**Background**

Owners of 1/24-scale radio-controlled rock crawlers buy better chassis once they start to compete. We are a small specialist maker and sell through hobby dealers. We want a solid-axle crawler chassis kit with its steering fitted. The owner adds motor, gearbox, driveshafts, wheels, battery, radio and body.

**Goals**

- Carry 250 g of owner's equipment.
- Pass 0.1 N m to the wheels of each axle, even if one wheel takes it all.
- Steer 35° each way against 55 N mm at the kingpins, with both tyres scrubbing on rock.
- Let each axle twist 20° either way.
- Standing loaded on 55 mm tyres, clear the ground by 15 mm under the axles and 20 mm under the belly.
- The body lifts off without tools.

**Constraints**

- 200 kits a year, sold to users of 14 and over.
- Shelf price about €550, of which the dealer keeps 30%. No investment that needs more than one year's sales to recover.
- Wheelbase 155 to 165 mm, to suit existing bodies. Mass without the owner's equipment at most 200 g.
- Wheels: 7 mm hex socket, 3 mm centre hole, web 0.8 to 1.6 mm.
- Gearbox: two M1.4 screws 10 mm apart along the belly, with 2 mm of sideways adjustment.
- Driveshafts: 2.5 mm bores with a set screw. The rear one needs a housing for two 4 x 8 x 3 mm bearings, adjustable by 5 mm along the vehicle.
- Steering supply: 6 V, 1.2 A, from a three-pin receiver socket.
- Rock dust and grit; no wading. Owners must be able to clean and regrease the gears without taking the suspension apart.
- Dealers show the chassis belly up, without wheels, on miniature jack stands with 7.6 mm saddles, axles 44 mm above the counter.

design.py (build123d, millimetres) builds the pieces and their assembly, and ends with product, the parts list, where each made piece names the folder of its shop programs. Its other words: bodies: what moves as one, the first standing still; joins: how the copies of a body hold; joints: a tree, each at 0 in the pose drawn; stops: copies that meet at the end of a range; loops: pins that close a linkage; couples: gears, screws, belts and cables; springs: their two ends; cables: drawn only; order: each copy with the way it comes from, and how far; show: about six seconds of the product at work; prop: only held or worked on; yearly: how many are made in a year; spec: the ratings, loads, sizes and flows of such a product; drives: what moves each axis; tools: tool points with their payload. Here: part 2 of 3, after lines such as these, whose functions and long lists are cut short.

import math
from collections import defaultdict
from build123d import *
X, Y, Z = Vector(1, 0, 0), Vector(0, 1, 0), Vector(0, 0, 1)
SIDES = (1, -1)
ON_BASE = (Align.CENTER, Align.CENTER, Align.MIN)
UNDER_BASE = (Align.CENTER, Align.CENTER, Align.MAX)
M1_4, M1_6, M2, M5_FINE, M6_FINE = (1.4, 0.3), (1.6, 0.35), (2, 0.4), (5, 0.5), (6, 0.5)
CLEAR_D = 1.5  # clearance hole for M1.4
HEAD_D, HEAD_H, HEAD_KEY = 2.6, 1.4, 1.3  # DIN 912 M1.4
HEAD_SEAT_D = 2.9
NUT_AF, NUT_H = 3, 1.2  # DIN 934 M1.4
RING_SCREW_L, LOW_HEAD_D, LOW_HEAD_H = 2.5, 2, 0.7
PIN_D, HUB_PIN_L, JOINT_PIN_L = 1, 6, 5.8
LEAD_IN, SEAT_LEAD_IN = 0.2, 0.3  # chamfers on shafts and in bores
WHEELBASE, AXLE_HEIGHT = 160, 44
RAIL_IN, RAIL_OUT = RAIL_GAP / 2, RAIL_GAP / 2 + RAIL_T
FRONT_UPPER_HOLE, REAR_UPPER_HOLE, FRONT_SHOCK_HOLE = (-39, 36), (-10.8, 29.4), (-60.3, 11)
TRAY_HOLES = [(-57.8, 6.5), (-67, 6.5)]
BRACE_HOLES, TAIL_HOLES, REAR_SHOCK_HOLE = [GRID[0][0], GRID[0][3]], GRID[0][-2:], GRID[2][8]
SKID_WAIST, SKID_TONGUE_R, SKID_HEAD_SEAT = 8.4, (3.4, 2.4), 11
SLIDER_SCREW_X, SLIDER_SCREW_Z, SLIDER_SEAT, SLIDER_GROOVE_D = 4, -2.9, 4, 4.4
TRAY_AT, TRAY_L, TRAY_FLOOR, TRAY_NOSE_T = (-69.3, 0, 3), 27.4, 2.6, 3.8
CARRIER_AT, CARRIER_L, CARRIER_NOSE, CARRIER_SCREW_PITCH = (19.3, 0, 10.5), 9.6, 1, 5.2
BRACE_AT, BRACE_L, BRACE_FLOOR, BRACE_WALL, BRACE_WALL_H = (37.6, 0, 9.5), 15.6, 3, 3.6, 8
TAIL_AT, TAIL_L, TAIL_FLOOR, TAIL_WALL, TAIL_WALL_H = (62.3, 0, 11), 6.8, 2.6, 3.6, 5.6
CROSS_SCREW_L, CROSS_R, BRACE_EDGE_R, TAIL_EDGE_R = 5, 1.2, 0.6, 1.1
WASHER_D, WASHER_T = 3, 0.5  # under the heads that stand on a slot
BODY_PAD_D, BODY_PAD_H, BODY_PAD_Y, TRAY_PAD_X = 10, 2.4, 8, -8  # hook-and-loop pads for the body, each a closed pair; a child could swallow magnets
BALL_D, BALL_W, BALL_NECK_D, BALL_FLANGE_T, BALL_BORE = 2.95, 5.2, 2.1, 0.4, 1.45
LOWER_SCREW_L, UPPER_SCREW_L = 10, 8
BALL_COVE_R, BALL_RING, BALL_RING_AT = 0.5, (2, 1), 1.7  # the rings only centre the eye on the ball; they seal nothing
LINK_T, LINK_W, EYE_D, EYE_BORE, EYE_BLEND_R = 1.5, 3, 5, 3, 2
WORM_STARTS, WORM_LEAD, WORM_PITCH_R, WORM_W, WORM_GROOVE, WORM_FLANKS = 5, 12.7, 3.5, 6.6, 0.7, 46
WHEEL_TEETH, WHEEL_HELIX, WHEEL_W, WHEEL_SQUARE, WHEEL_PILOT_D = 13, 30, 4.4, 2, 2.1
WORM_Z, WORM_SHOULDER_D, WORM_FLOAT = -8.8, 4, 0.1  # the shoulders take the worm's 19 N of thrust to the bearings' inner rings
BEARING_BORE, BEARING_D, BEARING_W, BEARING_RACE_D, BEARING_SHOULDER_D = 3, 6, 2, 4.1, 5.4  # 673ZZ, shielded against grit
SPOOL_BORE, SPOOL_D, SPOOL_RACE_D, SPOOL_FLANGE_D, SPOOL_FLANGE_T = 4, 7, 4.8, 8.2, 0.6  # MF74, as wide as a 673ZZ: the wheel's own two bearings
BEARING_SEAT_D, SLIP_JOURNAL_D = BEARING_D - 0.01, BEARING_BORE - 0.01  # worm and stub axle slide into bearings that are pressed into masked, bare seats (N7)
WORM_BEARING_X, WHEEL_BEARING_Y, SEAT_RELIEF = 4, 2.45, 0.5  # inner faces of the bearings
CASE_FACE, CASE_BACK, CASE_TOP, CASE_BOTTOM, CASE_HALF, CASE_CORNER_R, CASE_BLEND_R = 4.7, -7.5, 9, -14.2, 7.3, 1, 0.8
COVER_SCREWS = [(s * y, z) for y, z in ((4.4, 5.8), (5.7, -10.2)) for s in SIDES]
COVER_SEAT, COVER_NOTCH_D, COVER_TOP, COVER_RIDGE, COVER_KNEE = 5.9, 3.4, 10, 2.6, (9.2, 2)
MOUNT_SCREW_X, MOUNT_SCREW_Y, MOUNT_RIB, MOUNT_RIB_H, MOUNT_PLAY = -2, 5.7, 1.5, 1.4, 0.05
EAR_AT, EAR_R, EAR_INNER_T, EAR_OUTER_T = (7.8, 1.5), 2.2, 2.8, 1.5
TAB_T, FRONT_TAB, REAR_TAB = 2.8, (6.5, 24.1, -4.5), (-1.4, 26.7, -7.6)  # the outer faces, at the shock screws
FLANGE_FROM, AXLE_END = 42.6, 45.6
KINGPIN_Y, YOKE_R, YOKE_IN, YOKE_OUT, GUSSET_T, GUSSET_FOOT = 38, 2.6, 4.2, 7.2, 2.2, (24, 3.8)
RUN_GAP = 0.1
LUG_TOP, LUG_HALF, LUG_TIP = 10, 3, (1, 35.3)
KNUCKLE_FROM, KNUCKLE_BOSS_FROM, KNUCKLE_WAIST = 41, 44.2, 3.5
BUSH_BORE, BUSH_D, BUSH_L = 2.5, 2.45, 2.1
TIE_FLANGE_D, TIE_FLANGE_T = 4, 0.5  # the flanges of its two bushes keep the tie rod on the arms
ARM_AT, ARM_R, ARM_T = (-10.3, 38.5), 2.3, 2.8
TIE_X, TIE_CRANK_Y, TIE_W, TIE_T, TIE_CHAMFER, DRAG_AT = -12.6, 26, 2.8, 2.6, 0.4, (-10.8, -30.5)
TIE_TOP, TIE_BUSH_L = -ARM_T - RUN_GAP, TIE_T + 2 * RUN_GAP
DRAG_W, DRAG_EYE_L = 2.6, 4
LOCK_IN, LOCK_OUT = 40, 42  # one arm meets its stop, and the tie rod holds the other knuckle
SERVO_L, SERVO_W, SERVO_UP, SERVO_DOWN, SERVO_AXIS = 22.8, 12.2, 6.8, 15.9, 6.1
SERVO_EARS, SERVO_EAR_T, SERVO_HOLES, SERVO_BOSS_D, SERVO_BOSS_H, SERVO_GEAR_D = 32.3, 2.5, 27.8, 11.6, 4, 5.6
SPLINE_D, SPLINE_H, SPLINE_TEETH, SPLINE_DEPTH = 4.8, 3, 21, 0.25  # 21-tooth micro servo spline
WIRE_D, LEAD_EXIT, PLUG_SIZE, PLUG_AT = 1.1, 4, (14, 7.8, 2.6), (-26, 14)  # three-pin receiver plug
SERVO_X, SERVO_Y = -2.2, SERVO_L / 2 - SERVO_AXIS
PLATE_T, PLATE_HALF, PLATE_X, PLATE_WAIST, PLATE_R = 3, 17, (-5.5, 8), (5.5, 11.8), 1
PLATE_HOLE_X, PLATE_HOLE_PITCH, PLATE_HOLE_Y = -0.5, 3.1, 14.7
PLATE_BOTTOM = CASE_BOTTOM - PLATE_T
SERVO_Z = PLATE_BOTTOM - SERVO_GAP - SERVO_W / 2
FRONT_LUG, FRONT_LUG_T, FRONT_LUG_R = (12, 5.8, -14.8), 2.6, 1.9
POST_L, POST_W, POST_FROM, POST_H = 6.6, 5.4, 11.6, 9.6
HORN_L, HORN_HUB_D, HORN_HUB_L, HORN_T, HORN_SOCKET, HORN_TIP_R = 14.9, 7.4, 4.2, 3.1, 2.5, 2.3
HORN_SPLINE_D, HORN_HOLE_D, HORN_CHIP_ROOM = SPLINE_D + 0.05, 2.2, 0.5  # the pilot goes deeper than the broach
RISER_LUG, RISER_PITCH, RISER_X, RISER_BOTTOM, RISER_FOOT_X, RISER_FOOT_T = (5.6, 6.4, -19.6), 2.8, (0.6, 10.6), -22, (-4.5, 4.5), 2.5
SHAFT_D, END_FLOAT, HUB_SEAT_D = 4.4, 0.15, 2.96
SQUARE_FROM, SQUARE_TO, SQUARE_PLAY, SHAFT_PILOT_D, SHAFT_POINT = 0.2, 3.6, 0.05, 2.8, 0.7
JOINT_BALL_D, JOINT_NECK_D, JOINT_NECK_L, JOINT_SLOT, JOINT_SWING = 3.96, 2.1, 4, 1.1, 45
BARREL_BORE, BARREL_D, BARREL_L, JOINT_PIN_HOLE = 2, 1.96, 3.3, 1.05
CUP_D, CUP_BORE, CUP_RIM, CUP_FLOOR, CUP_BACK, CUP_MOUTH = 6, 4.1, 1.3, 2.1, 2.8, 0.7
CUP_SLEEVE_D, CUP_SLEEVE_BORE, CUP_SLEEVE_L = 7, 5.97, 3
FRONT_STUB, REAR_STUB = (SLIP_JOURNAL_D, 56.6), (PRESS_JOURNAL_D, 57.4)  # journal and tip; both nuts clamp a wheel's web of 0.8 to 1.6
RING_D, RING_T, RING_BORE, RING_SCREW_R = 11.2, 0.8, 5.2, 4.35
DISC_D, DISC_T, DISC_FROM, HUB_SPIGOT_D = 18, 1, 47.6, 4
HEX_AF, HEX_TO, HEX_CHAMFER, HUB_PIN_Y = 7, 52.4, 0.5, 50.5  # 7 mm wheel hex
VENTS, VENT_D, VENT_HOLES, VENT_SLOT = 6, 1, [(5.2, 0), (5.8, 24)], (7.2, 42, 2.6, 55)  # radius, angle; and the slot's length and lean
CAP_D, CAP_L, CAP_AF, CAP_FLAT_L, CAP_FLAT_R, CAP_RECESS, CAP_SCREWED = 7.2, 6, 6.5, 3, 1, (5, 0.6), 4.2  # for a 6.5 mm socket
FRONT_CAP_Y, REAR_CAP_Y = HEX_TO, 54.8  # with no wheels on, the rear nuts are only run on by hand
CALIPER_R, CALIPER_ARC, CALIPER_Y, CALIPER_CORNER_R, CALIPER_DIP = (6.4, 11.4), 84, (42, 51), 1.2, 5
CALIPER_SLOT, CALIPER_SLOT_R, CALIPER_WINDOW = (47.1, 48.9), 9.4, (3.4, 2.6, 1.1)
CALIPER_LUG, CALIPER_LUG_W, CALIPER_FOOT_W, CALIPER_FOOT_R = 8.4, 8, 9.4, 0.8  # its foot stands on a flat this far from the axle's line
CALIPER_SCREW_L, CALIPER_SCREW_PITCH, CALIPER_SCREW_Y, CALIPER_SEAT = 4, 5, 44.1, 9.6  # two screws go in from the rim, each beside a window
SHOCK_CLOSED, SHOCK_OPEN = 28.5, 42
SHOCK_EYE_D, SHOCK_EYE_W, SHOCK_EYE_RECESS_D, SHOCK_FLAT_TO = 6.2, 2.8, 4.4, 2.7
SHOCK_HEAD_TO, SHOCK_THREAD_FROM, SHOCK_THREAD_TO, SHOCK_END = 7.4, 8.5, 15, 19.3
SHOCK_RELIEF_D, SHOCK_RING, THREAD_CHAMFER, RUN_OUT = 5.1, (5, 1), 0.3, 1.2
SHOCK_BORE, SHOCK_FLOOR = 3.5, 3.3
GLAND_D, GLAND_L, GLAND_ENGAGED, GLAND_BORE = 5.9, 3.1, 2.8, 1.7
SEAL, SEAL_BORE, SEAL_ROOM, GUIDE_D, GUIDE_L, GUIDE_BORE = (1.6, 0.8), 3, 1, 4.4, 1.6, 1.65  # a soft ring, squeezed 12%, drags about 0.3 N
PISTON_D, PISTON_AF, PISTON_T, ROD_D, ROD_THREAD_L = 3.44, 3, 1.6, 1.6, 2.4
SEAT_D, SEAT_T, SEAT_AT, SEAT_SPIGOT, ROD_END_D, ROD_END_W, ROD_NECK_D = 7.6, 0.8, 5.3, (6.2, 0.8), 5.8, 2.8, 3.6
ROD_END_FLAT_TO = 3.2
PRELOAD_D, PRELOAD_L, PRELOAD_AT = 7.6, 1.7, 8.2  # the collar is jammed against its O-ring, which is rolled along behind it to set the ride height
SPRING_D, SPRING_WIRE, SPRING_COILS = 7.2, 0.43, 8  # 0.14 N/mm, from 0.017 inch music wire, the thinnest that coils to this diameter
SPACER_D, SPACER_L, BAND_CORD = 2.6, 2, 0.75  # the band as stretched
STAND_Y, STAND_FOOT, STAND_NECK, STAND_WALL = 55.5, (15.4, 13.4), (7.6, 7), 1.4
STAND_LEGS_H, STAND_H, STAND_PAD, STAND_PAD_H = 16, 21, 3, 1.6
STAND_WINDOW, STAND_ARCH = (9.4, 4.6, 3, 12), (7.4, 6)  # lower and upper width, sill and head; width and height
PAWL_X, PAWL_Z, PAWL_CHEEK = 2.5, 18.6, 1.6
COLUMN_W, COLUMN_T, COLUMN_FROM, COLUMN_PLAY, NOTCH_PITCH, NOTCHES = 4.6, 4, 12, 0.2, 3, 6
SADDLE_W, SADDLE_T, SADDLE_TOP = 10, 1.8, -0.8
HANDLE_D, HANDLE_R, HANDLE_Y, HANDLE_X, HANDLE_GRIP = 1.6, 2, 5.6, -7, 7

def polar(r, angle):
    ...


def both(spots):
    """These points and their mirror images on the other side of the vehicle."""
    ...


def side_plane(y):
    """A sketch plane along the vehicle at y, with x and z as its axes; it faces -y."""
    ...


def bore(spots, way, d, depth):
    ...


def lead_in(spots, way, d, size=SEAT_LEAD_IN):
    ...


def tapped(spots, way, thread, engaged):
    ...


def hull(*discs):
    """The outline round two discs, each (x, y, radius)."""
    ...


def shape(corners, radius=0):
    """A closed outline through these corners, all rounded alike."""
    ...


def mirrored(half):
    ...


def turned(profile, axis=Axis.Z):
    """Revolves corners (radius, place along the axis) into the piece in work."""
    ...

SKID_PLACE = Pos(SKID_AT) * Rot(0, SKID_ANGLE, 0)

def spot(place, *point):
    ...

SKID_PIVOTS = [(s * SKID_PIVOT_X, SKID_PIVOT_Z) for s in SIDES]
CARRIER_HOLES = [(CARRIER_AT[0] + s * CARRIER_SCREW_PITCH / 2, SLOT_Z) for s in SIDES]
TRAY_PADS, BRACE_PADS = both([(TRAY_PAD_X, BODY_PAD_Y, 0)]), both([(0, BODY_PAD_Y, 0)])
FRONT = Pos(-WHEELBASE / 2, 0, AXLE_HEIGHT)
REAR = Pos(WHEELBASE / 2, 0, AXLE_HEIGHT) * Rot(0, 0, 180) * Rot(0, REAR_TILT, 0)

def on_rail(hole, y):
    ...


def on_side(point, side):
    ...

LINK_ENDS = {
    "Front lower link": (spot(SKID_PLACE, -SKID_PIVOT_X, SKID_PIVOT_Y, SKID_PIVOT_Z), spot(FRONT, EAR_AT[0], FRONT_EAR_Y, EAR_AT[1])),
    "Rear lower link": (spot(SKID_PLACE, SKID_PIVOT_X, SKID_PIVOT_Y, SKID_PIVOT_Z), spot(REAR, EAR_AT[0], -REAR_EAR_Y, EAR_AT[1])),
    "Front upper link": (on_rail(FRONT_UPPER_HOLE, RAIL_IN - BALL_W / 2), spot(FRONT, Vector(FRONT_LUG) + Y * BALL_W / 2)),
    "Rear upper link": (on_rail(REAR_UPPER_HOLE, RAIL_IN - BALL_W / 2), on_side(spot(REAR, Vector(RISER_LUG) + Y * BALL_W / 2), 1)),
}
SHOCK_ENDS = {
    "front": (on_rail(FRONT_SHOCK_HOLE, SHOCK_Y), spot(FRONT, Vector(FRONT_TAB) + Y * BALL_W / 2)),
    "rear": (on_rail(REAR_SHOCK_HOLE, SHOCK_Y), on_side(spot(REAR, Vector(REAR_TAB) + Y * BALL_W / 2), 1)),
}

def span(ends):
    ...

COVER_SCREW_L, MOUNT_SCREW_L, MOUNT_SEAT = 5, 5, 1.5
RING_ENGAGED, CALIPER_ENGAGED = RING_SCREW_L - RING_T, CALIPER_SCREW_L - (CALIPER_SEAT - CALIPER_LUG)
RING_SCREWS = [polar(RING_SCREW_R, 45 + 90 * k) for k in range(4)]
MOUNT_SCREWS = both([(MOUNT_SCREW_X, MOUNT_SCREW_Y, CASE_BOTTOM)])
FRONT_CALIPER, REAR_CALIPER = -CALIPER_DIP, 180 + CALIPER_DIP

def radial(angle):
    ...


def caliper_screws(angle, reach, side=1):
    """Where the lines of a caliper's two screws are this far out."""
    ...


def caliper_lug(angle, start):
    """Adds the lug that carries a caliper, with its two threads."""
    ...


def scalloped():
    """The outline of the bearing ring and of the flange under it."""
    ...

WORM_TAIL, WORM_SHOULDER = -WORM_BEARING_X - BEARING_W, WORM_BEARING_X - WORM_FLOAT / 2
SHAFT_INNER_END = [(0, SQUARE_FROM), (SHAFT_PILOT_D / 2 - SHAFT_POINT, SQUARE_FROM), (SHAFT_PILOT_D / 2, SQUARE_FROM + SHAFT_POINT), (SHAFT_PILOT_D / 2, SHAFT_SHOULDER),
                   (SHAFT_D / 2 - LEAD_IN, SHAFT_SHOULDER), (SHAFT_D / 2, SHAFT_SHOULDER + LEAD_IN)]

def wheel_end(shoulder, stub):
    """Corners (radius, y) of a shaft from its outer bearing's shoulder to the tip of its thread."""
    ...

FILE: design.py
def square_end():
    with BuildSketch(side_plane(SQUARE_TO)) as waste:
        Circle(SHAFT_D)
        Rectangle(WHEEL_SQUARE - SQUARE_PLAY, WHEEL_SQUARE - SQUARE_PLAY, mode=Mode.SUBTRACT)
    extrude(waste.sketch, SQUARE_TO, mode=Mode.SUBTRACT)


def make_rear_shaft():
    with BuildPart() as shaft:
        turned([*SHAFT_INNER_END, (SHAFT_D / 2, AXLE_END - BEARING_W), *wheel_end(AXLE_END - BEARING_W, REAR_STUB)], Axis.Y)
        square_end()
        bore([(-SHAFT_D, HUB_PIN_Y, 0)], X, PIN_D, 2 * SHAFT_D)
    return shaft.part


NECK_FROM = KINGPIN_Y - JOINT_NECK_L


def swing_flank():
    """The apex and the end of a flank of the slot in which the joint's pin swings."""
    apex = Vector(0, KINGPIN_Y - JOINT_SLOT / 2 / math.cos(math.radians(JOINT_SWING)))
    return apex, apex + Vector(polar(SHAFT_D, -JOINT_SWING))


def make_front_shaft():
    apex, wing = swing_flank()
    with BuildPart() as shaft:
        turned([*SHAFT_INNER_END, (SHAFT_D / 2, NECK_FROM - JOINT_NECK_D), (JOINT_NECK_D / 2, NECK_FROM), (JOINT_NECK_D / 2, KINGPIN_Y), (0, KINGPIN_Y)], Axis.Y)
        with Locations((0, KINGPIN_Y, 0)):
            Sphere(JOINT_BALL_D / 2, rotation=(90, 0, 0))
        square_end()
        bore([(0, KINGPIN_Y, -SHAFT_D)], Z, BARREL_BORE, 2 * SHAFT_D)
        swing = shape([(0, apex.Y), *mirrored([(wing.X, wing.Y), (wing.X, apex.Y + SHAFT_D)])])
        extrude(swing, JOINT_SLOT / 2, both=True, mode=Mode.SUBTRACT)
    return shaft.part


def make_joint_barrel():
    r, end = BARREL_D / 2, BARREL_L / 2
    with BuildPart() as barrel:
        turned([(0, -end), (r, -end), (r, end - LEAD_IN), (r - LEAD_IN, end), (0, end)])
        bore([(-BARREL_D, 0, 0)], X, JOINT_PIN_HOLE, 2 * BARREL_D)
    return barrel.part


KNUCKLE_SEAT = AXLE_END - 2 * BEARING_W


def make_stub_axle():
    rim, floor, back = KINGPIN_Y - CUP_RIM, KINGPIN_Y + CUP_FLOOR, KINGPIN_Y + CUP_BACK
    with BuildPart() as stub:
        turned([(0, floor), (CUP_BORE / 2, floor), (CUP_BORE / 2, rim + CUP_MOUTH), (CUP_BORE / 2 + CUP_MOUTH, rim), (CUP_D / 2, rim), (CUP_D / 2, back - LEAD_IN),
                (CUP_D / 2 - LEAD_IN, back), (SHAFT_D / 2, back), (SHAFT_D / 2, KNUCKLE_SEAT), *wheel_end(KNUCKLE_SEAT, FRONT_STUB)], Axis.Y)
        bore([(-CUP_D, KINGPIN_Y, 0)], X, JOINT_PIN_HOLE, 2 * CUP_D)
        bore([(-CUP_D, HUB_PIN_Y, 0)], X, PIN_D, 2 * CUP_D)
    return stub.part


def tube(outer, inner, length):
    with BuildPart() as sleeve:
        Cylinder(outer / 2, length, align=ON_BASE)
        Cylinder(inner / 2, length, align=ON_BASE, mode=Mode.SUBTRACT)
    return sleeve.part


def make_joint_sleeve():
    with BuildPart() as sleeve:
        add(tube(CUP_SLEEVE_D, CUP_SLEEVE_BORE, CUP_SLEEVE_L))
        lead_in([(0, 0, CUP_SLEEVE_L)], -Z, CUP_SLEEVE_BORE, LEAD_IN)
    return sleeve.part


def make_pivot_bush():
    return tube(BUSH_D, BALL_BORE, BUSH_L)


def make_flanged_bush():
    """Along z from the steering arm; the tie rod's eye turns between the arm and the flange."""
    with BuildPart() as bush:
        add(tube(BUSH_D, BALL_BORE, TIE_BUSH_L))
        with Locations((0, 0, TIE_BUSH_L)):
            add(tube(TIE_FLANGE_D, BALL_BORE, TIE_FLANGE_T))
    return bush.part


# ---------------------------------------------------------------- axle ends

KINGPIN_SEAT = YOKE_OUT + BUSH_L - RUN_GAP


def make_left_knuckle():
    lug_in, r = YOKE_OUT + RUN_GAP, RING_D / 2
    with BuildPart() as knuckle:
        face = shape([(LUG_HALF, -LUG_TOP), (r, -KNUCKLE_WAIST), (r, KNUCKLE_WAIST), (LUG_HALF, LUG_TOP),
                      (-LUG_HALF, LUG_TOP), (-r, KNUCKLE_WAIST), (-r, -KNUCKLE_WAIST), (-LUG_HALF, -LUG_TOP)])
        extrude(side_plane(KNUCKLE_BOSS_FROM) * face, KNUCKLE_BOSS_FROM - KNUCKLE_FROM)
        side = shape([(KNUCKLE_FROM, -LUG_TOP), (KNUCKLE_BOSS_FROM, -r), (KNUCKLE_BOSS_FROM, r), (KNUCKLE_FROM, LUG_TOP)])
        extrude(Plane.YZ * side, r, both=True, mode=Mode.INTERSECT)
        lug = shape(mirrored([(LUG_TIP[0], LUG_TIP[1]), (LUG_HALF, KINGPIN_Y), (LUG_HALF, KNUCKLE_FROM)]))
        for s in SIDES:
            extrude(Plane.XY.offset(s * lug_in) * lug, s * (LUG_TOP - lug_in))
        with Locations(Plane((0, KNUCKLE_BOSS_FROM, 0), z_dir=Y)):
            Cylinder(r, AXLE_END - KNUCKLE_BOSS_FROM, align=ON_BASE)
        arm_root = (KNUCKLE_FROM + KNUCKLE_BOSS_FROM) / 2
        extrude(hull((*ARM_AT, ARM_R), (1 - r, arm_root, arm_root - KNUCKLE_FROM)), -ARM_T)
        caliper_lug(FRONT_CALIPER, KNUCKLE_FROM)
        bore([(0, AXLE_END, 0)], -Y, BEARING_SEAT_D, AXLE_END - KNUCKLE_SEAT)
        lead_in([(0, AXLE_END, 0)], -Y, BEARING_SEAT_D)
        bore([(0, AXLE_END, 0)], -Y, BEARING_SHOULDER_D, AXLE_END - KNUCKLE_FROM)
        tapped([(x, AXLE_END, z) for x, z in RING_SCREWS], -Y, M1_4, RING_ENGAGED)
        bore([(*ARM_AT, 0)], -Z, M1_4[0], ARM_T)
        for s in SIDES:
            bore([(0, KINGPIN_Y, s * LUG_TOP)], -s * Z, BUSH_BORE, LUG_TOP)
            bore([(0, KINGPIN_Y, s * LUG_TOP)], -s * Z, HEAD_SEAT_D, LUG_TOP - KINGPIN_SEAT)
    return knuckle.part


def make_right_knuckle():
    with BuildPart() as knuckle:
        add(make_left_knuckle().mirror(Plane.XZ))
    return knuckle.part


def make_bearing_ring():
    with BuildPart() as ring:
        with BuildSketch():
            add(scalloped())
            Circle(RING_BORE / 2, mode=Mode.SUBTRACT)
            with Locations(*RING_SCREWS):
                Circle(CLEAR_D / 2, mode=Mode.SUBTRACT)
        extrude(amount=RING_T)
    return ring.part


VENT_SPOTS = [polar(r, angle + 360 / VENTS * k) for r, angle in VENT_HOLES for k in range(VENTS)]


def make_disc_hub():
    """Wheel hex and dummy brake disc in one, along z from the face of the outer bearing."""
    disc, slot_r, slot_angle, slot_l, slot_lean = DISC_FROM - AXLE_END, *VENT_SLOT
    with BuildPart() as hub:
        Cylinder(HUB_SPIGOT_D / 2, disc, align=ON_BASE)
        with BuildSketch(Plane.XY.offset(disc)):
            Circle(DISC_D / 2)
            with Locations(*VENT_SPOTS):
                Circle(VENT_D / 2, mode=Mode.SUBTRACT)
            with PolarLocations(slot_r, VENTS, start_angle=slot_angle):
                SlotOverall(slot_l, VENT_D, rotation=slot_lean, mode=Mode.SUBTRACT)
        extrude(amount=DISC_T)
        with BuildSketch(Plane.XY.offset(disc + DISC_T)):
            RegularPolygon(HEX_AF / 2, 6, major_radius=False, rotation=30)
        extrude(amount=HEX_TO - DISC_FROM - DISC_T)
        with BuildSketch(Plane.XZ):  # the hex's corners are turned off
            with Locations((HEX_AF / 2, HEX_TO - AXLE_END)):
                add(shape([(0, 0), (2 * HEX_CHAMFER, 0), (2 * HEX_CHAMFER, -2 * HEX_CHAMFER)]))
        revolve(axis=Axis.Z, mode=Mode.SUBTRACT)
        bore([(0, 0, 0)], Z, BEARING_BORE, HEX_TO - AXLE_END)
        lead_in([(0, 0, 0)], Z, BEARING_BORE, LEAD_IN)
        bore([(-HEX_AF, 0, HUB_PIN_Y - AXLE_END)], X, PIN_D, 2 * HEX_AF)
    return hub.part


def make_cap_nut():
    r = CAP_D / 2
    with BuildPart() as nut:
        turned([(0, 0), (r - LEAD_IN, 0), (r, LEAD_IN), (r, CAP_L - 2 * LEAD_IN), (r - 2 * LEAD_IN, CAP_L), (0, CAP_L)])
        for k in range(6):
            with BuildSketch(Plane.XZ.rotated((0, 0, 60 * k + 30))):
                with Locations((CAP_AF / 2, CAP_L - CAP_FLAT_L)):
                    RectangleRounded(CAP_D, CAP_L, CAP_FLAT_R, align=Align.MIN)
            extrude(amount=r, both=True, mode=Mode.SUBTRACT)
        bore([(0, 0, 0)], Z, *CAP_RECESS)
        tapped([(0, 0, 0)], Z, M2, CAP_SCREWED)
    return nut.part


CALIPER_HOLES = [(CALIPER_R[1], k * CALIPER_SCREW_PITCH / 2, CALIPER_SCREW_Y - CALIPER_Y[0]) for k in SIDES]


def make_caliper():
    """Along z from the inner face of its foot, round the axle's line."""
    (inner, outer), half = CALIPER_R, CALIPER_ARC / 2
    slot_from, slot_to = [y - CALIPER_Y[0] for y in CALIPER_SLOT]
    with BuildPart() as caliper:
        with BuildSketch(Plane.XY.offset(AXLE_END - CALIPER_Y[0])) as outline:
            with BuildLine():
                for r in CALIPER_R:
                    CenterArc((0, 0), r, -half, CALIPER_ARC)
                for s in SIDES:
                    Line(polar(inner, s * half), polar(outer, s * half))
            make_face()
            fillet(outline.vertices(), CALIPER_CORNER_R)
        extrude(amount=CALIPER_Y[1] - AXLE_END)
        with BuildSketch() as foot:
            Circle(outer)
            with Locations((CALIPER_LUG, 0)):
                Rectangle(outer, CALIPER_FOOT_W, align=(Align.MIN, Align.CENTER), mode=Mode.INTERSECT)
            fillet(foot.vertices().filter_by(lambda v: abs(v.Y) > 1), CALIPER_FOOT_R)
        extrude(amount=AXLE_END - CALIPER_Y[0])
        bore([(0, 0, slot_from)], Z, 2 * CALIPER_SLOT_R, slot_to - slot_from)
        bore(CALIPER_HOLES, -X, CLEAR_D, outer - CALIPER_LUG)
        bore(CALIPER_HOLES, -X, HEAD_SEAT_D, outer - CALIPER_SEAT)
        with BuildSketch(Plane.YZ.offset(outer - CALIPER_WINDOW[2])):
            with Locations(*[(y, (slot_from + slot_to) / 2) for _, y, _ in CALIPER_HOLES]):
                RectangleRounded(*CALIPER_WINDOW[:2], CALIPER_CORNER_R)
        extrude(amount=CALIPER_WINDOW[2], mode=Mode.SUBTRACT)
    return caliper.part


# ---------------------------------------------------------------- steering and link mounts

def saddle(x_from, x_to):
    """Two ribs that locate a mount on the gear case, and the sunk holes for its screws."""
    with Locations(*both([(x_from, CASE_HALF + MOUNT_RIB / 2 + MOUNT_PLAY, CASE_BOTTOM)])):
        Box(x_to - x_from, MOUNT_RIB, MOUNT_RIB_H, align=(Align.MIN, Align.CENTER, Align.MIN))
    bore(MOUNT_SCREWS, -Z, CLEAR_D, PLATE_T)
    bore([(x, y, PLATE_BOTTOM) for x, y, z in MOUNT_SCREWS], Z, HEAD_SEAT_D, MOUNT_SEAT)


PLATE_HOLES = [(PLATE_HOLE_X + k * PLATE_HOLE_PITCH, PLATE_HOLE_Y, CASE_BOTTOM) for k in range(3)]


def make_servo_mount():
    (front, back), (waist_x, waist_y), (lug_x, lug_y, lug_z) = PLATE_X, PLATE_WAIST, FRONT_LUG
    with BuildPart() as mount:
        with BuildSketch(Plane.XY.offset(PLATE_BOTTOM)) as plan:
            half = [(front, PLATE_HALF), (back, PLATE_HALF), (back, waist_y + 1), (waist_x, waist_y - 1)]
            add(shape([*half, *[(x, -y) for x, y in reversed(half)]], PLATE_R))
        extrude(amount=PLATE_T)
        with BuildSketch() as lug:
            add(shape([(waist_x - 1, PLATE_BOTTOM), (lug_x, PLATE_BOTTOM), (lug_x + FRONT_LUG_R, lug_z - 1), (lug_x + FRONT_LUG_R, lug_z), (lug_x, CASE_BOTTOM), (waist_x - 1, CASE_BOTTOM)]))
            with Locations((lug_x, lug_z)):
                Circle(FRONT_LUG_R)
        for s in SIDES:
            extrude(side_plane(s * lug_y) * lug.sketch, s * FRONT_LUG_T)
            bore([(lug_x, s * lug_y, lug_z)], -s * Y, M1_4[0], FRONT_LUG_T)
        saddle(*RISER_FOOT_X)
        bore(both(PLATE_HOLES), -Z, CLEAR_D, PLATE_T)
    return mount.part


POST_SCREW_L, SERVO_SCREW_L = 6, 6
POST_HOLES = [(x - SERVO_X, y, 0) for x, y, z in PLATE_HOLES[:2]]


def make_left_post():
    """Carries an ear of the servo; origin where the ear meets the mount."""
    with BuildPart() as post:
        with Locations((0, POST_FROM, 0)):
            Box(POST_L, POST_W, POST_H, align=(Align.MIN, Align.MIN, Align.MAX))
        tapped(POST_HOLES, -Z, M1_4, POST_SCREW_L - PLATE_T)
        bore([(0, SERVO_HOLES / 2, SERVO_Z - PLATE_BOTTOM)], X, M2[0], POST_L)
    return post.part


def make_right_post():
    with BuildPart() as post:
        add(make_left_post().mirror(Plane.XZ))
    return post.part


RISER_HOLES = [(RISER_LUG[0] + k * RISER_PITCH, RISER_LUG[1], RISER_LUG[2]) for k in (-1, 0, 1)]
RISER_ENGAGED = UPPER_SCREW_L - BALL_W


def make_link_riser():
    with BuildPart() as riser:
        with Locations((RISER_FOOT_X[0], 0, CASE_BOTTOM)):
            Box(RISER_FOOT_X[1] - RISER_FOOT_X[0], 2 * (CASE_HALF + MOUNT_RIB + MOUNT_PLAY), RISER_FOOT_T, align=(Align.MIN, Align.CENTER, Align.MAX))
        with BuildSketch(Plane.XY.offset(CASE_BOTTOM)):
            with Locations((sum(RISER_X) / 2, 0)):
                RectangleRounded(RISER_X[1] - RISER_X[0], 2 * RISER_LUG[1], PLATE_R / 2)
        extrude(amount=RISER_BOTTOM - CASE_BOTTOM)
        saddle(*RISER_FOOT_X)
        for s in SIDES:
            tapped([(x, s * y, z) for x, y, z in RISER_HOLES], -s * Y, M1_4, RISER_ENGAGED)
    return riser.part


TIE_EYES = [(ARM_AT[0], s * ARM_AT[1]) for s in SIDES]


def make_tie_rod():
    with BuildPart() as rod:
        with BuildSketch(Plane.XY.offset(TIE_TOP)):
            with BuildLine():
                FilletPolyline(TIE_EYES[0], (TIE_X, TIE_CRANK_Y), (TIE_X, -TIE_CRANK_Y), TIE_EYES[1], radius=4 * TIE_W)
                offset(amount=TIE_W / 2, side=Side.BOTH)
            make_face()
            with Locations(TIE_EYES[0]):
                Circle(ARM_R)
            add(hull((*TIE_EYES[1], ARM_R), (*DRAG_AT, ARM_R)))
        extrude(amount=-TIE_T)
        chamfer(rod.edges().group_by(Axis.Z)[-1], TIE_CHAMFER)
        bore([(*eye, TIE_TOP) for eye in TIE_EYES], -Z, BUSH_BORE, TIE_T)
        bore([(*DRAG_AT, TIE_TOP)], -Z, M1_4[0], TIE_T)
    return rod.part


HORN_FROM = SERVO_UP + SERVO_BOSS_H + SPLINE_H - HORN_SOCKET
DRAG_ENDS = (Vector(*DRAG_AT, TIE_TOP - TIE_T - BALL_W / 2),
             Vector(SERVO_X - HORN_FROM - HORN_HUB_L + HORN_T + BALL_W / 2, SERVO_Y, SERVO_Z + HORN_L))


def make_drag_link():
    """Along x; its eyes stand at right angles to each other."""
    length = span(DRAG_ENDS)
    with BuildPart() as link:
        with Locations((length / 2, 0, 0)):
            Box(length - 2 * DRAG_EYE_L, DRAG_W, DRAG_W)
        for plane in (Plane.XY, Plane((length, 0, 0), x_dir=-X, z_dir=Y)):
            with BuildSketch(plane):
                Circle(EYE_D / 2)
                Rectangle(DRAG_EYE_L, DRAG_W, align=(Align.MIN, Align.CENTER))
                Circle(EYE_BORE / 2, mode=Mode.SUBTRACT)
            extrude(amount=LINK_T / 2, both=True)
    return link.part


def spline(d):
    return [polar(d / 2 - SPLINE_DEPTH * (k % 2), 180 / SPLINE_TEETH * k) for k in range(2 * SPLINE_TEETH)]


def make_servo_horn():
    """Along z from the mouth of its socket; the arm points along +y."""
    with BuildPart() as horn:
        Cylinder(HORN_HUB_D / 2, HORN_HUB_L - HORN_T, align=ON_BASE)
        extrude(Plane.XY.offset(HORN_HUB_L) * hull((0, 0, HORN_HUB_D / 2), (0, HORN_L, HORN_TIP_R)), -HORN_T)
        extrude(shape(spline(HORN_SPLINE_D)), HORN_SOCKET, mode=Mode.SUBTRACT)
        bore([(0, 0, 0)], Z, HORN_SPLINE_D - 2 * SPLINE_DEPTH, HORN_SOCKET + HORN_CHIP_ROOM)
        bore([(0, 0, 0)], Z, HORN_HOLE_D, HORN_HUB_L)
        bore([(0, HORN_L, 0)], Z, M1_4[0], HORN_HUB_L)
    return horn.part


# ---------------------------------------------------------------- shocks

def shock_eye(width, reach):
    """Flats and the bore for a ball, across y at z = 0, with a recess for each of its O-rings."""
    for s in SIDES:
        with Locations((0, s * (width + SEAT_D) / 2, 0)):
            Box(SEAT_D, SEAT_D, 2 * reach, mode=Mode.SUBTRACT)
        bore([(0, s * LINK_T / 2, 0)], s * Y, SHOCK_EYE_RECESS_D, width)
    bore([(0, -width, 0)], Y, EYE_BORE, 2 * width)


def make_shock_body():
    r, thread, neck = SHOCK_EYE_D / 2, M6_FINE[0] / 2, M5_FINE[0] / 2
    with BuildPart() as body:
        Sphere(r, arc_size1=-90, arc_size2=0, align=UNDER_BASE)
        head = [(0, 0), (r, 0), (r, SHOCK_HEAD_TO), (SHOCK_RELIEF_D / 2, SHOCK_HEAD_TO), (SHOCK_RELIEF_D / 2, SHOCK_THREAD_FROM)]
        turned([*head, (thread, SHOCK_THREAD_FROM), (thread, SHOCK_THREAD_TO - THREAD_CHAMFER), (thread - THREAD_CHAMFER, SHOCK_THREAD_TO),
                (neck, SHOCK_THREAD_TO), (neck, SHOCK_END - THREAD_CHAMFER), (neck - THREAD_CHAMFER, SHOCK_END), (0, SHOCK_END)])
        with Locations((0, 0, SHOCK_FLAT_TO - SEAT_D / 2)):
            with GridLocations(0, SHOCK_EYE_W + SEAT_D, 1, 2):
                Box(SEAT_D, SEAT_D, SEAT_D, mode=Mode.SUBTRACT)
        shock_eye(SHOCK_EYE_W, SHOCK_FLAT_TO)
        bore([(0, 0, SHOCK_END)], -Z, SHOCK_BORE, SHOCK_END - SHOCK_FLOOR)
    return body.part


def make_shock_gland():
    """Screws over the body, along z from the body's end. It holds the rod's seal, and clamps the guide, which is also the gasket."""
    with BuildPart() as gland:
        with Locations((0, 0, -GLAND_ENGAGED)):
            Cylinder(GLAND_D / 2, GLAND_ENGAGED + GLAND_L, align=ON_BASE)
        tapped([(0, 0, -GLAND_ENGAGED)], Z, M5_FINE, GLAND_ENGAGED)
        bore([(0, 0, GUIDE_L)], Z, SEAL_BORE, SEAL_ROOM)
        bore([(0, 0, GUIDE_L)], Z, GLAND_BORE, GLAND_L)
    return gland.part


def make_rod_guide():
    return tube(GUIDE_D, GUIDE_BORE, GUIDE_L)


def make_piston():
    """The oil passes its two flats."""
    with BuildPart() as piston:
        add(tube(PISTON_D, M1_6[0], PISTON_T))
        Box(PISTON_AF, PISTON_D, PISTON_T, align=ON_BASE, mode=Mode.INTERSECT)
    return piston.part


ROD_END_FACE = SEAT_AT + SEAT_SPIGOT[1]
ROD_L = SHOCK_OPEN - ROD_END_FACE + ROD_THREAD_L - (SHOCK_END - PISTON_T)


def make_shock_rod():
    r = ROD_D / 2
    with BuildPart() as rod:
        turned([(0, 0), (r - LEAD_IN, 0), (r, LEAD_IN), (r, ROD_L - LEAD_IN), (r - LEAD_IN, ROD_L), (0, ROD_L)])
    return rod.part


def make_rod_end():
    """Spring seat and lower eye in one; origin in the eye, the seat toward -z."""
    spigot, seat, back = SEAT_SPIGOT[0] / 2, SEAT_D / 2, SEAT_T - SEAT_AT
    with BuildPart() as end:
        Sphere(ROD_END_D / 2)
        turned([(0, -ROD_END_FACE), (spigot - LEAD_IN, -ROD_END_FACE), (spigot, LEAD_IN - ROD_END_FACE), (spigot, -SEAT_AT), (seat, -SEAT_AT), (seat, back),
                (ROD_NECK_D / 2, back), (ROD_NECK_D / 2, 0), (0, 0)])
        shock_eye(ROD_END_W, ROD_END_FLAT_TO)
        tapped([(0, 0, -ROD_END_FACE)], Z, M1_6, ROD_THREAD_L)
    return end.part


def make_preload_collar():
    return tube(PRELOAD_D, M6_FINE[0], PRELOAD_L)


SPRING_FROM = PRELOAD_AT + PRELOAD_L
SPRING_FITTED = {end: span(ends) - SEAT_AT - SPRING_FROM for end, ends in SHOCK_ENDS.items()}


def make_front_shock_spring():
    return tube(SPRING_D, SPRING_D - 2 * SPRING_WIRE, SPRING_FITTED["front"])


def make_rear_shock_spring():
    return tube(SPRING_D, SPRING_D - 2 * SPRING_WIRE, SPRING_FITTED["rear"])


def make_shock_spacer():
    return tube(SPACER_D, CLEAR_D, SPACER_L)


# A band is hooked over the spacer at the rail and behind a nut on the lower shock screw; it takes a third off the spring's lift, and checks the droop
BAND_ENDS = {end: (top - Y * (BALL_W + SPACER_L) / 2, foot - Y * (BALL_W / 2 + TAB_T + BAND_CORD / 2)) for end, (top, foot) in SHOCK_ENDS.items()}


def make_band(end):
    with BuildPart() as band:
        loop = (Plane.XZ.rotated((0, -90, 0)) * hull((0, 0, (SPACER_D + BAND_CORD) / 2), (span(BAND_ENDS[end]), 0, (M1_4[0] + BAND_CORD) / 2))).wire()
        with BuildSketch(Plane(loop @ 0, z_dir=loop % 0)):
            Circle(BAND_CORD / 2)
        sweep(path=loop)
    return band.part

# ---------------------------------------------------------------- jack stands

def make_stand_base():
    (foot_x, foot_y), (neck_x, neck_y) = STAND_FOOT, STAND_NECK
    sill_w, head_w, sill, head = STAND_WINDOW
    socket = (COLUMN_W + 2 * COLUMN_PLAY, COLUMN_T + 2 * COLUMN_PLAY)
    with BuildPart() as base:
        for sizes, mode in (((STAND_FOOT, STAND_NECK), Mode.ADD), (((foot_x - 2 * STAND_WALL, foot_y - 2 * STAND_WALL), socket), Mode.SUBTRACT)):
            for height, size in zip((0, STAND_LEGS_H), sizes):
                with BuildSketch(Plane.XY.offset(height)):
                    Rectangle(*size)
            loft(mode=mode)
        extrude(Plane.XZ * shape(mirrored([(sill_w / 2, sill), (head_w / 2, head)]), 1), foot_y, both=True, mode=Mode.SUBTRACT)
        extrude(Plane.XZ * shape(mirrored([(sill_w / 2, 0), (sill_w / 2, STAND_PAD_H)])), foot_y, both=True, mode=Mode.SUBTRACT)
        extrude(Plane.YZ * shape([(-STAND_ARCH[0] / 2, 0), (STAND_ARCH[0] / 2, 0), (0, STAND_ARCH[1])]), foot_x, both=True, mode=Mode.SUBTRACT)
        with GridLocations(foot_x - STAND_PAD, foot_y - STAND_PAD, 2, 2):
            Box(STAND_PAD, STAND_PAD, STAND_PAD_H, align=ON_BASE)
        cheek = neck_x / 2 + PAWL_CHEEK
        neck = shape([(-neck_x / 2, STAND_LEGS_H), (neck_x / 2, STAND_LEGS_H), (cheek, STAND_LEGS_H + PAWL_CHEEK), (cheek, STAND_H), (-neck_x / 2, STAND_H)])
        extrude(Plane.XZ * neck, neck_y / 2, both=True)
        with Locations((0, 0, STAND_LEGS_H)):
            Box(*socket, STAND_H, align=ON_BASE, mode=Mode.SUBTRACT)
        bore([(PAWL_X, neck_y / 2, PAWL_Z)], -Y, HANDLE_D, neck_y)
    return base.part


def make_stand_column():
    """Lies in the xy plane, with the origin in the middle of its saddle."""
    r, half = CAP_D / 2, COLUMN_W / 2
    with BuildPart() as column:
        with BuildSketch():
            add(shape(mirrored([(half, COLUMN_FROM - AXLE_HEIGHT), (half, -r - 2 * SADDLE_T), (SADDLE_W / 2, -r - SADDLE_T / 2), (SADDLE_W / 2, SADDLE_TOP)]), 0.4))
            RectangleRounded(CAP_D + 2 * COLUMN_PLAY, CAP_D, SADDLE_T, mode=Mode.SUBTRACT)
            with Locations(*[(PAWL_X, PAWL_Z - AXLE_HEIGHT + k * NOTCH_PITCH) for k in range(NOTCHES)]):
                Circle(HANDLE_D / 2, mode=Mode.SUBTRACT)
        extrude(amount=COLUMN_T / 2, both=True)
    return column.part


HANDLE_PATH = [(PAWL_X, -STAND_NECK[1] / 2), (PAWL_X, HANDLE_Y), (HANDLE_X, HANDLE_Y), (HANDLE_X, HANDLE_Y - HANDLE_GRIP)]


def make_stand_handle():
    with BuildPart() as handle:
        with BuildLine() as path:
            FilletPolyline(*HANDLE_PATH, radius=HANDLE_R)
        with BuildSketch(Plane(Vector(HANDLE_PATH[0]), z_dir=Y)):
            Circle(HANDLE_D / 2)
        sweep(path=path.line)
    return handle.part


# ---------------------------------------------------------------- bought parts

def make_screw(length, d=M1_4[0], head_d=HEAD_D, head_h=HEAD_H, key=HEAD_KEY):
    with BuildPart() as screw:
        turned([(0, -length), (d / 2 - 0.15, -length), (d / 2, 0.15 - length), (d / 2, 0), (head_d / 2, 0), (head_d / 2, head_h - 0.15), (head_d / 2 - 0.15, head_h), (0, head_h)])
        with BuildSketch(Plane.XY.offset(head_h)):
            RegularPolygon(key / 2, 6, major_radius=False)
        extrude(amount=-0.6 * head_h, mode=Mode.SUBTRACT)
    return screw.part


def make_low_screw(length):
    with BuildPart() as screw:
        Cylinder(LOW_HEAD_D / 2, LOW_HEAD_H, align=ON_BASE)
        fillet(screw.edges().group_by(Axis.Z)[-1], LOW_HEAD_H / 3)
        with Locations((0, 0, LOW_HEAD_H)):
            Box(2 * LOW_HEAD_D, 0.3, LOW_HEAD_H, mode=Mode.SUBTRACT)
        Cylinder(M1_4[0] / 2, length, align=UNDER_BASE)
    return screw.part


def make_nut():
    with BuildPart() as nut:
        with BuildSketch():
            RegularPolygon(NUT_AF / 2, 6, major_radius=False)
            Circle(M1_4[0] / 2, mode=Mode.SUBTRACT)
        extrude(amount=NUT_H)
    return nut.part


def make_o_ring(size):
    with BuildPart() as ring:
        Torus(sum(size) / 2, size[1] / 2)
    return ring.part


def make_outer_race(d, race_d, flange_d=0):
    shield, rim = race_d / 2 + 0.03, d / 2 - 0.45
    with BuildPart() as race:
        turned([(shield, 0.15), (rim, 0.15), (rim, 0), (d / 2, 0), (d / 2, BEARING_W), (rim, BEARING_W), (rim, BEARING_W - 0.15), (shield, BEARING_W - 0.15)])
        if flange_d:
            add(tube(flange_d, d, SPOOL_FLANGE_T))
    return race.part


def make_pin(d, length):
    with BuildPart() as pin:
        Cylinder(d / 2, length, align=ON_BASE)
        chamfer(pin.edges().filter_by(GeomType.CIRCLE), d / 10 if d < 2 else 0.15)
    return pin.part


def make_servo_case():
    middle = SERVO_AXIS - SERVO_L / 2
    with BuildPart() as case:
        with BuildSketch(Plane.XY.offset(-SERVO_DOWN)):
            with Locations((middle, 0)):
                RectangleRounded(SERVO_L, SERVO_W, 0.6)
        extrude(amount=SERVO_DOWN + SERVO_UP)
        with BuildSketch():
            with Locations((middle, 0)):
                RectangleRounded(SERVO_EARS, SERVO_W, 1)
                with GridLocations(SERVO_HOLES, 0, 2, 1):
                    Circle(M2[0] / 2 + 0.1, mode=Mode.SUBTRACT)
        extrude(amount=SERVO_EAR_T)
        with Locations((0, 0, SERVO_UP)):
            Cylinder(SERVO_BOSS_D / 2, SERVO_BOSS_H, align=ON_BASE)
        with Locations((-SERVO_BOSS_D / 2 - 0.8, 0, SERVO_UP)):
            Cylinder(SERVO_GEAR_D / 2, SERVO_BOSS_H, align=ON_BASE)
        bore([(0, 0, SERVO_UP + SERVO_BOSS_H)], -Z, SPLINE_D + 0.06, SERVO_BOSS_H)
        with Locations((SERVO_AXIS, 0, LEAD_EXIT - SERVO_DOWN)):
            Box(3, 3 * WIRE_D + 0.6, WIRE_D + 0.6, mode=Mode.SUBTRACT)
    return case.part


def make_servo_output():
    with BuildPart() as output:
        with Locations((0, 0, SERVO_UP)):
            Cylinder(SPLINE_D / 2, SERVO_BOSS_H, align=ON_BASE)
        extrude(Plane.XY.offset(SERVO_UP + SERVO_BOSS_H) * shape(spline(SPLINE_D)), SPLINE_H)
        bore([(0, 0, SERVO_UP + SERVO_BOSS_H + SPLINE_H)], -Z, M2[0], SPLINE_H + 2.5)
    return output.part


def make_servo_plug():
    length, width, height = PLUG_SIZE
    with BuildPart() as plug:
        Box(length, width, height, align=ON_BASE)
        chamfer(plug.edges().filter_by(Axis.X).group_by(Axis.Z)[-1], 0.6)  # keys it in the receiver
        with Locations((length / 2, 0, height / 2)):
            with GridLocations(0, 2.54, 1, 3):
                Box(length / 2, 1, 1, mode=Mode.SUBTRACT)
    return plug.part


# ---------------------------------------------------------------- where each copy sits, and the order in which it goes there

places, bodies = defaultdict(list), defaultdict(list, frame=[])
joins, joints, loops, couples, springs, stops, order = [], [], [], [], [], [], []
SIDE_NAME = {1: "left", -1: "right"}


def xyz(vector):
    return [round(v, 5) for v in vector]


def aim(point, way, across=None):
    return Location(Plane(point, x_dir=across, z_dir=way))


def heading(place, way):
    return spot(place, way) - place.position


def copy(piece, body, place):
    places[piece].append(place)
    bodies[body].append(name := f"{piece}-{len(places[piece])}")
    return name


def put(steps, names, way=None, travel=10, **how):
    steps.append({"put": names, **({"from": xyz(way), "travel": travel} if way else {}), **how})
    return names[0]


def fit(steps, piece, body, place, way=None, travel=10, **how):
    return put(steps, [copy(piece, body, place)], way, travel, **how)


def group(name, steps):
    order.append({"group": name, "steps": steps})
    return ["@" + name]


def screws(steps, kind, length, body, spots, way, on=Location()):
    """Screws whose heads bear at these spots and look this way."""
    return put(steps, [copy(f"{kind} {length}", body, on * aim(p, way)) for p in spots], heading(on, way), length + 3)


def joint(name, kind, on, moves, at, axis, **more):
    joints.append({"name": name, "type": kind, "on": on, "moves": moves, "at": xyz(at), "axis": xyz(axis), **more})


def loop(first, second, at, axis, **more):
    loops.append({"between": [first, second], "at": xyz(at), "axis": xyz(axis), **more})


def ball_in_eye(steps, piece, body, at, axis, eye_axis):
    """A ball, with an O-ring under its flange, goes foot first and square into its eye and is turned to its screw's line; a second ring goes over the foot."""
    eye_axis, ball = eye_axis if eye_axis.dot(axis) > 0 else -eye_axis, []
    turn = {"at": xyz(at), "axis": xyz(axis.cross(eye_axis).normalized()), "angle": round(axis.get_angle(eye_axis), 3)}
    name = fit(ball, piece, body, aim(at, axis))
    fit(ball, "Ball ring", body, aim(at + axis * BALL_RING_AT, axis), -axis, BALL_W + 1)
    put(steps, group(f"{name.lower()} with its ring", ball), eye_axis, BALL_W + 1, turn=turn)
    fit(steps, "Ball ring", body, aim(at - axis * BALL_RING_AT, axis), -axis, 3)


def bearing(steps, fixed, turning, place, way, travel, seat=None, shaft=None, kind="Bearing"):
    """One race is pressed, into a seat or onto a shaft; the other slides."""
    outer, inner = copy(f"{kind} outer race", fixed, place), copy(f"{kind} inner race", turning, place)
    put(steps, [outer, inner], way, travel)
    joins.append([outer, seat, "press"] if seat else [inner, shaft, "press"])


def build_link(name, side):
    ends = [on_side(p, side) for p in LINK_ENDS[name]]
    along, axle = (ends[1] - ends[0]).normalized(), name.split()[0].lower() + " axle"
    normal, body, steps = along.cross(Z).normalized(), f"{SIDE_NAME[side]} {name.lower()}", []
    fit(steps, name, body, aim(ends[0], normal, along))
    for at, carrier, open_side in zip(ends, ("frame", axle), (-side if "upper" in name else side, side)):
        ball_in_eye(steps, "Pivot ball", carrier, at, open_side * Y, normal)
    joint(body, "ball", "frame", body, ends[0], Y)  # swings 24 degrees in its eye; only the shocks' stops are listed as limits
    if side > 0 and "lower" in name:
        joint(axle, "ball", body, axle, ends[1], Y)
    else:
        loop(body, axle, ends[1], Y, type="ball")
    return group(body, steps)


def build_frame():
    fit(order, "Skid", "frame", SKID_PLACE)
    for name, (x, z) in zip(("Rear lower link", "Front lower link"), SKID_PIVOTS):
        for s in SIDES:
            put(order, build_link(name, s), heading(SKID_PLACE, Z), 30)
            screws(order, "Frame screw", LOWER_SCREW_L, "frame", [(x, s * SKID_HEAD_SEAT, z)], s * Y, SKID_PLACE)
    cross = [("Front tray", TRAY_AT, TRAY_HOLES), ("Carrier housing", CARRIER_AT, CARRIER_HOLES), ("Rear brace", BRACE_AT, BRACE_HOLES), ("Tail brace", TAIL_AT, TAIL_HOLES)]
    for s in SIDES:
        uppers = [build_link(name, s) for name in ("Front upper link", "Rear upper link")]
        steps = []
        fit(steps, "Rail", "frame", Location(side_plane(RAIL_OUT if s > 0 else -RAIL_IN)))
        for link, hole in zip(uppers, (FRONT_UPPER_HOLE, REAR_UPPER_HOLE)):
            put(steps, link, -s * Y)
            screws(steps, "Screw", UPPER_SCREW_L, "frame", [on_rail(hole, s * RAIL_OUT)], s * Y)
            fit(steps, "Nut", "frame", aim(on_rail(hole, s * (RAIL_IN - BALL_W)), -s * Y), -s * Y, 3)
        put(order, group(f"{SIDE_NAME[s]} rail", steps), s * Y, 30)
        fit(order, f"{SIDE_NAME[s].title()} slider", "frame", SKID_PLACE * Pos(0, s * RAIL_OUT, 0), s * Y)
        screws(order, "Frame screw", 10, "frame", [(k * SLIDER_SCREW_X, s * (RAIL_OUT + SLIDER_SEAT), SLIDER_SCREW_Z) for k in SIDES], s * Y, SKID_PLACE)
    for piece, at, holes in cross:
        carrier = fit(order, piece, "frame", Pos(at), -Z, 20)
        washer = WASHER_T * (holes is CARRIER_HOLES)
        for s in SIDES:
            if washer:
                put(order, [copy("Washer", "frame", aim(on_rail(hole, s * RAIL_OUT), s * Y)) for hole in holes], s * Y, 3)
            screws(order, "Frame screw", CROSS_SCREW_L, "frame", [on_rail(hole, s * (RAIL_OUT + washer)) for hole in holes], s * Y)
        for pad_at in {"Front tray": TRAY_PADS, "Rear brace": BRACE_PADS}.get(piece, []):
            pad = fit(order, "Body pad", "frame", Pos(at) * Pos(pad_at) * Pos(0, 0, -BODY_PAD_H), -Z, 3)  # its outer half waits here for the body
            joins.append([pad, carrier, "glue"])


def build_axle(end, at):
    """The housing with its gears, the worm's bearings, the cover and the mount; gives the steps so far."""
    axle, worm, shafts, steps = f"{end} axle", f"{end} worm", f"{end} shafts", []
    forward, across = heading(at, X), heading(at, Y)
    case = fit(steps, f"{end.title()} housing", axle, at)
    on_worm = at * aim((0, 0, WORM_Z), X, Z)
    bearing(steps, axle, worm, on_worm * Pos(0, 0, WORM_TAIL), forward, 20, case)
    spool, gears = [], []
    wheel = fit(spool, "Worm wheel", shafts, at * aim((0, 0, 0), Y, Z))
    for s in SIDES:
        bearing(spool, axle, shafts, at * aim((0, s * WHEEL_BEARING_Y, 0), s * Y), s * across, 4, shaft=wheel, kind="Spool bearing")
    screw = fit(gears, "Worm", worm, on_worm)
    put(gears, group(f"{end} spool", spool), heading(at, Z), 5)
    put(steps, group(f"{end} gears", gears), forward, 20)
    cover = []
    lid = fit(cover, "Gear cover", axle, at)
    bearing(cover, axle, worm, on_worm * Pos(0, 0, WORM_BEARING_X), -forward, 5, lid)
    put(steps, group(f"{end} cover", cover), forward, 15)
    screws(steps, "Screw", COVER_SCREW_L, axle, [(COVER_SEAT, y, z) for y, z in COVER_SCREWS], X, at)
    joint(f"{end} drive", "hinge", axle, worm, on_worm.position, forward)
    joint(f"{end} wheels", "hinge", axle, shafts, at.position, across)
    couples.append({"follows": f"{end} wheels", "drive": f"{end} drive", "ratio": WORM_STARTS / WHEEL_TEETH, "between": [wheel, screw]})
    if end == "front":
        put(steps, build_servo_mount(), -Z)
    else:
        fit(steps, "Link riser", axle, at, -heading(at, Z))
    screws(steps, "Screw", MOUNT_SCREW_L, axle, [(x, y, PLATE_BOTTOM + MOUNT_SEAT) for x, y, z in MOUNT_SCREWS], -Z, at)
    return steps


SERVO_PLACE = FRONT * aim((SERVO_X, SERVO_Y, SERVO_Z), -X, Y)
HORN_PLACE = SERVO_PLACE * Rot(0, 0, 180)


def build_servo_mount():
    steps = []
    fit(steps, "Servo mount", "front axle", FRONT)
    for s in SIDES:
        fit(steps, f"{SIDE_NAME[s].title()} post", "front axle", FRONT * Pos(SERVO_X, 0, PLATE_BOTTOM), -Z)
    screws(steps, "Screw", POST_SCREW_L, "front axle", both(PLATE_HOLES[:2]), Z, FRONT)
    return group("servo mount", steps)


def build_servo(steps):
    put(steps, [copy("Servo case", "front axle", SERVO_PLACE), copy("Servo output", "horn", HORN_PLACE)], -Z, 20)
    screws(steps, "Servo screw", SERVO_SCREW_L, "front axle", both([(SERVO_X - SERVO_EAR_T, SERVO_HOLES / 2, SERVO_Z)]), -X, FRONT)


def hang_axle(end, steps, way):
    put(order, group(f"{end} axle", steps), way, 40)
    for link, reach in (("lower", BALL_W / 2 + EAR_OUTER_T), ("upper", BALL_W / 2)):
        for s in SIDES:
            at = on_side(LINK_ENDS[f"{end.title()} {link} link"][1], s) + Y * s * reach
            screws(order, "Screw", LOWER_SCREW_L if link == "lower" else UPPER_SCREW_L, f"{end} axle", [at], s * Y)


def build_shock(end, side):
    top, foot = [on_side(p, side) for p in SHOCK_ENDS[end]]
    name, axle, steps = f"{SIDE_NAME[side]} {end} shock", f"{end} axle", []
    length, down = (foot - top).length, (foot - top).normalized()
    at = aim(top, down, Y.cross(down))
    body, rod, eye_axis = f"{name} body", f"{name} rod", heading(at, Y)
    rod_from = length - ROD_END_FACE + ROD_THREAD_L - ROD_L

    def z(height):
        return at * Pos(0, 0, height)

    fit(steps, "Shock rod", rod, z(rod_from))
    piston = fit(steps, "Piston", rod, z(rod_from), -down, 3)
    fit(steps, "Shock body", body, at, -down, 25)
    fit(steps, "Collar ring", body, z((SHOCK_HEAD_TO + PRELOAD_AT) / 2), down, 25)
    fit(steps, "Preload collar", body, z(PRELOAD_AT), down, 25)
    guide = fit(steps, "Rod guide", body, z(SHOCK_END), down)
    fit(steps, "Rod seal", body, z(SHOCK_END + GUIDE_L + SEAL_ROOM / 2), down)
    gland = fit(steps, "Shock gland", body, z(SHOCK_END), down, 15)
    spring = fit(steps, f"{end.title()} shock spring", body, z(SPRING_FROM), down, 25)
    seat = fit(steps, "Rod end", rod, z(length), down, 5)
    for point, carrier in ((top, "frame"), (foot, axle)):
        ball_in_eye(steps, "Shock ball", carrier, point, side * Y, eye_axis)
    fit(order, "Shock spacer", "frame", aim(top - Y * side * BALL_W / 2, -side * Y), side * Y)
    hook, tip = [on_side(p, side) for p in BAND_ENDS[end]]
    band = fit(order, f"{end.title()} band", "frame", aim(hook, tip - hook, Y.cross(tip - hook)), in_place="opened")
    put(order, group(name, steps), path=[xyz(Y * side * 3), xyz(Y * side * 3 - Z * 45)])
    for point, carrier in ((top, "frame"), (foot, axle)):
        screws(order, "Screw", 10, carrier, [point + Y * side * BALL_W / 2], side * Y)
    fit(order, "Nut", "frame", aim((top.X, side * RAIL_IN, top.Z), -side * Y), -side * Y, 3)
    fit(order, "Nut", axle, aim(tip - Y * side * BAND_CORD / 2, -side * Y), path=[xyz(-Y * side * 2), xyz(-Y * side * 2 + X * 20)])
    joint(body, "ball", "frame", body, top, Y)  # swings 20 degrees in its eye; only the shock's own stops are listed as limits
    travel = [round(limit - length, 2) for limit in (SHOCK_CLOSED, SHOCK_OPEN)]
    joint(name, "slide", body, rod, z(SHOCK_END).position, down, range=travel)
    loop(rod, axle, foot, Y, type="ball")
    stops.extend({"joint": name, "at": value, "between": pair} for value, pair in zip(travel, ([seat, gland], [piston, guide])))
    springs.append({"copy": spring, "from": [body, xyz(z(SPRING_FROM).position)], "to": [rod, xyz(z(length - SEAT_AT).position)]})
    springs.append({"copy": band, "from": ["frame", xyz(hook)], "to": [axle, xyz(tip)]})  # it pulls


def build_wheel_end(steps, at, s, fixed, turning, caliper_angle, cap_y):
    """Ring, hub, caliper and nut on the side s of an axle."""
    out, outward = heading(at, s * Y), at * aim((0, 0, 0), s * Y, X)
    fit(steps, "Bearing ring", fixed, outward * Pos(0, 0, AXLE_END), out, 15)
    put(steps, [copy("Ring screw", fixed, outward * Pos(*p, AXLE_END + RING_T)) for p in RING_SCREWS], out, 4)
    hub = fit(steps, "Disc hub", turning, outward * Pos(0, 0, AXLE_END), out, 15)
    pin = fit(steps, "Hub pin", turning, at * aim((-HUB_PIN_L / 2, s * HUB_PIN_Y, 0), X), heading(at, X))
    joins.append([pin, hub, "press"])
    rim = radial(caliper_angle)
    fit(steps, "Caliper", fixed, at * aim((0, s * CALIPER_Y[0], 0), s * Y, rim), heading(at, rim))
    screws(steps, "Screw", CALIPER_SCREW_L, fixed, caliper_screws(caliper_angle, CALIPER_SEAT, s), rim, at)
    fit(steps, "Cap nut", turning, outward * Pos(0, 0, cap_y), out, 6)


def build_rear_end(s):
    out, steps = heading(REAR, s * Y), []
    shaft = fit(steps, "Rear shaft", "rear shafts", REAR * Rot(90 - 90 * s, 0, 0))
    bearing(steps, "rear axle", "rear shafts", REAR * aim((0, s * AXLE_END, 0), -s * Y), out, 18, shaft=shaft)
    put(order, group(f"{SIDE_NAME[-s]} rear shaft", steps), out, 50)
    build_wheel_end(order, REAR, s, "rear axle", "rear shafts", REAR_CALIPER, REAR_CAP_Y)


def build_front_end(s):
    knuckle, barrel, stub = [f"{SIDE_NAME[s]} {part}" for part in ("knuckle", "barrel", "stub axle")]
    flipped, centre, steps = FRONT * Rot(90 - 90 * s, 0, 0), spot(FRONT, 0, s * KINGPIN_Y, 0), []
    fit(steps, "Front shaft", "front shafts", flipped)
    fit(steps, "Joint barrel", barrel, Pos(centre), -Z, 5)
    cup = fit(steps, "Stub axle", stub, flipped, s * Y, 5)
    fit(steps, "Joint pin", stub, aim(centre - X * JOINT_PIN_L / 2, X), X, 7)
    sleeve = fit(steps, "Joint sleeve", stub, aim(centre + Y * s * (CUP_SLEEVE_L - CUP_RIM), -s * Y), s * Y, 22)
    joins.append([sleeve, cup, "press"])
    upright = fit(steps, f"{SIDE_NAME[s].title()} knuckle", knuckle, FRONT, s * Y, 25)
    for k in range(2):
        bearing(steps, knuckle, stub, FRONT * aim((0, s * (KNUCKLE_SEAT + k * BEARING_W), 0), s * Y), s * Y, 16, upright)
    build_wheel_end(steps, FRONT, s, knuckle, stub, FRONT_CALIPER, FRONT_CAP_Y)
    put(order, group(knuckle, steps), s * Y, 45)
    for k in SIDES:
        fit(order, "Pivot bush", "front axle", aim(centre + Z * k * YOKE_OUT, k * Z), k * Z, 4)
        screws(order, "Screw", 5, "front axle", [centre + Z * k * (YOKE_OUT + BUSH_L)], k * Z)
    joint(f"{SIDE_NAME[s]} kingpin", "hinge", "front axle", knuckle, centre, Z, range=sorted([s * LOCK_IN, -s * LOCK_OUT]))
    stops.append({"joint": f"{SIDE_NAME[s]} kingpin", "at": s * LOCK_IN, "between": [upright, "Front housing-1"]})
    joint(f"{SIDE_NAME[s]} front wheel", "hinge", knuckle, stub, spot(FRONT, 0, s * AXLE_END, 0), Y)
    joint(f"{SIDE_NAME[s]} joint", "hinge", "front shafts", barrel, centre, Z)
    loop(barrel, stub, centre + X * BARREL_D / 3, Z, type="slot", along=xyz(X))
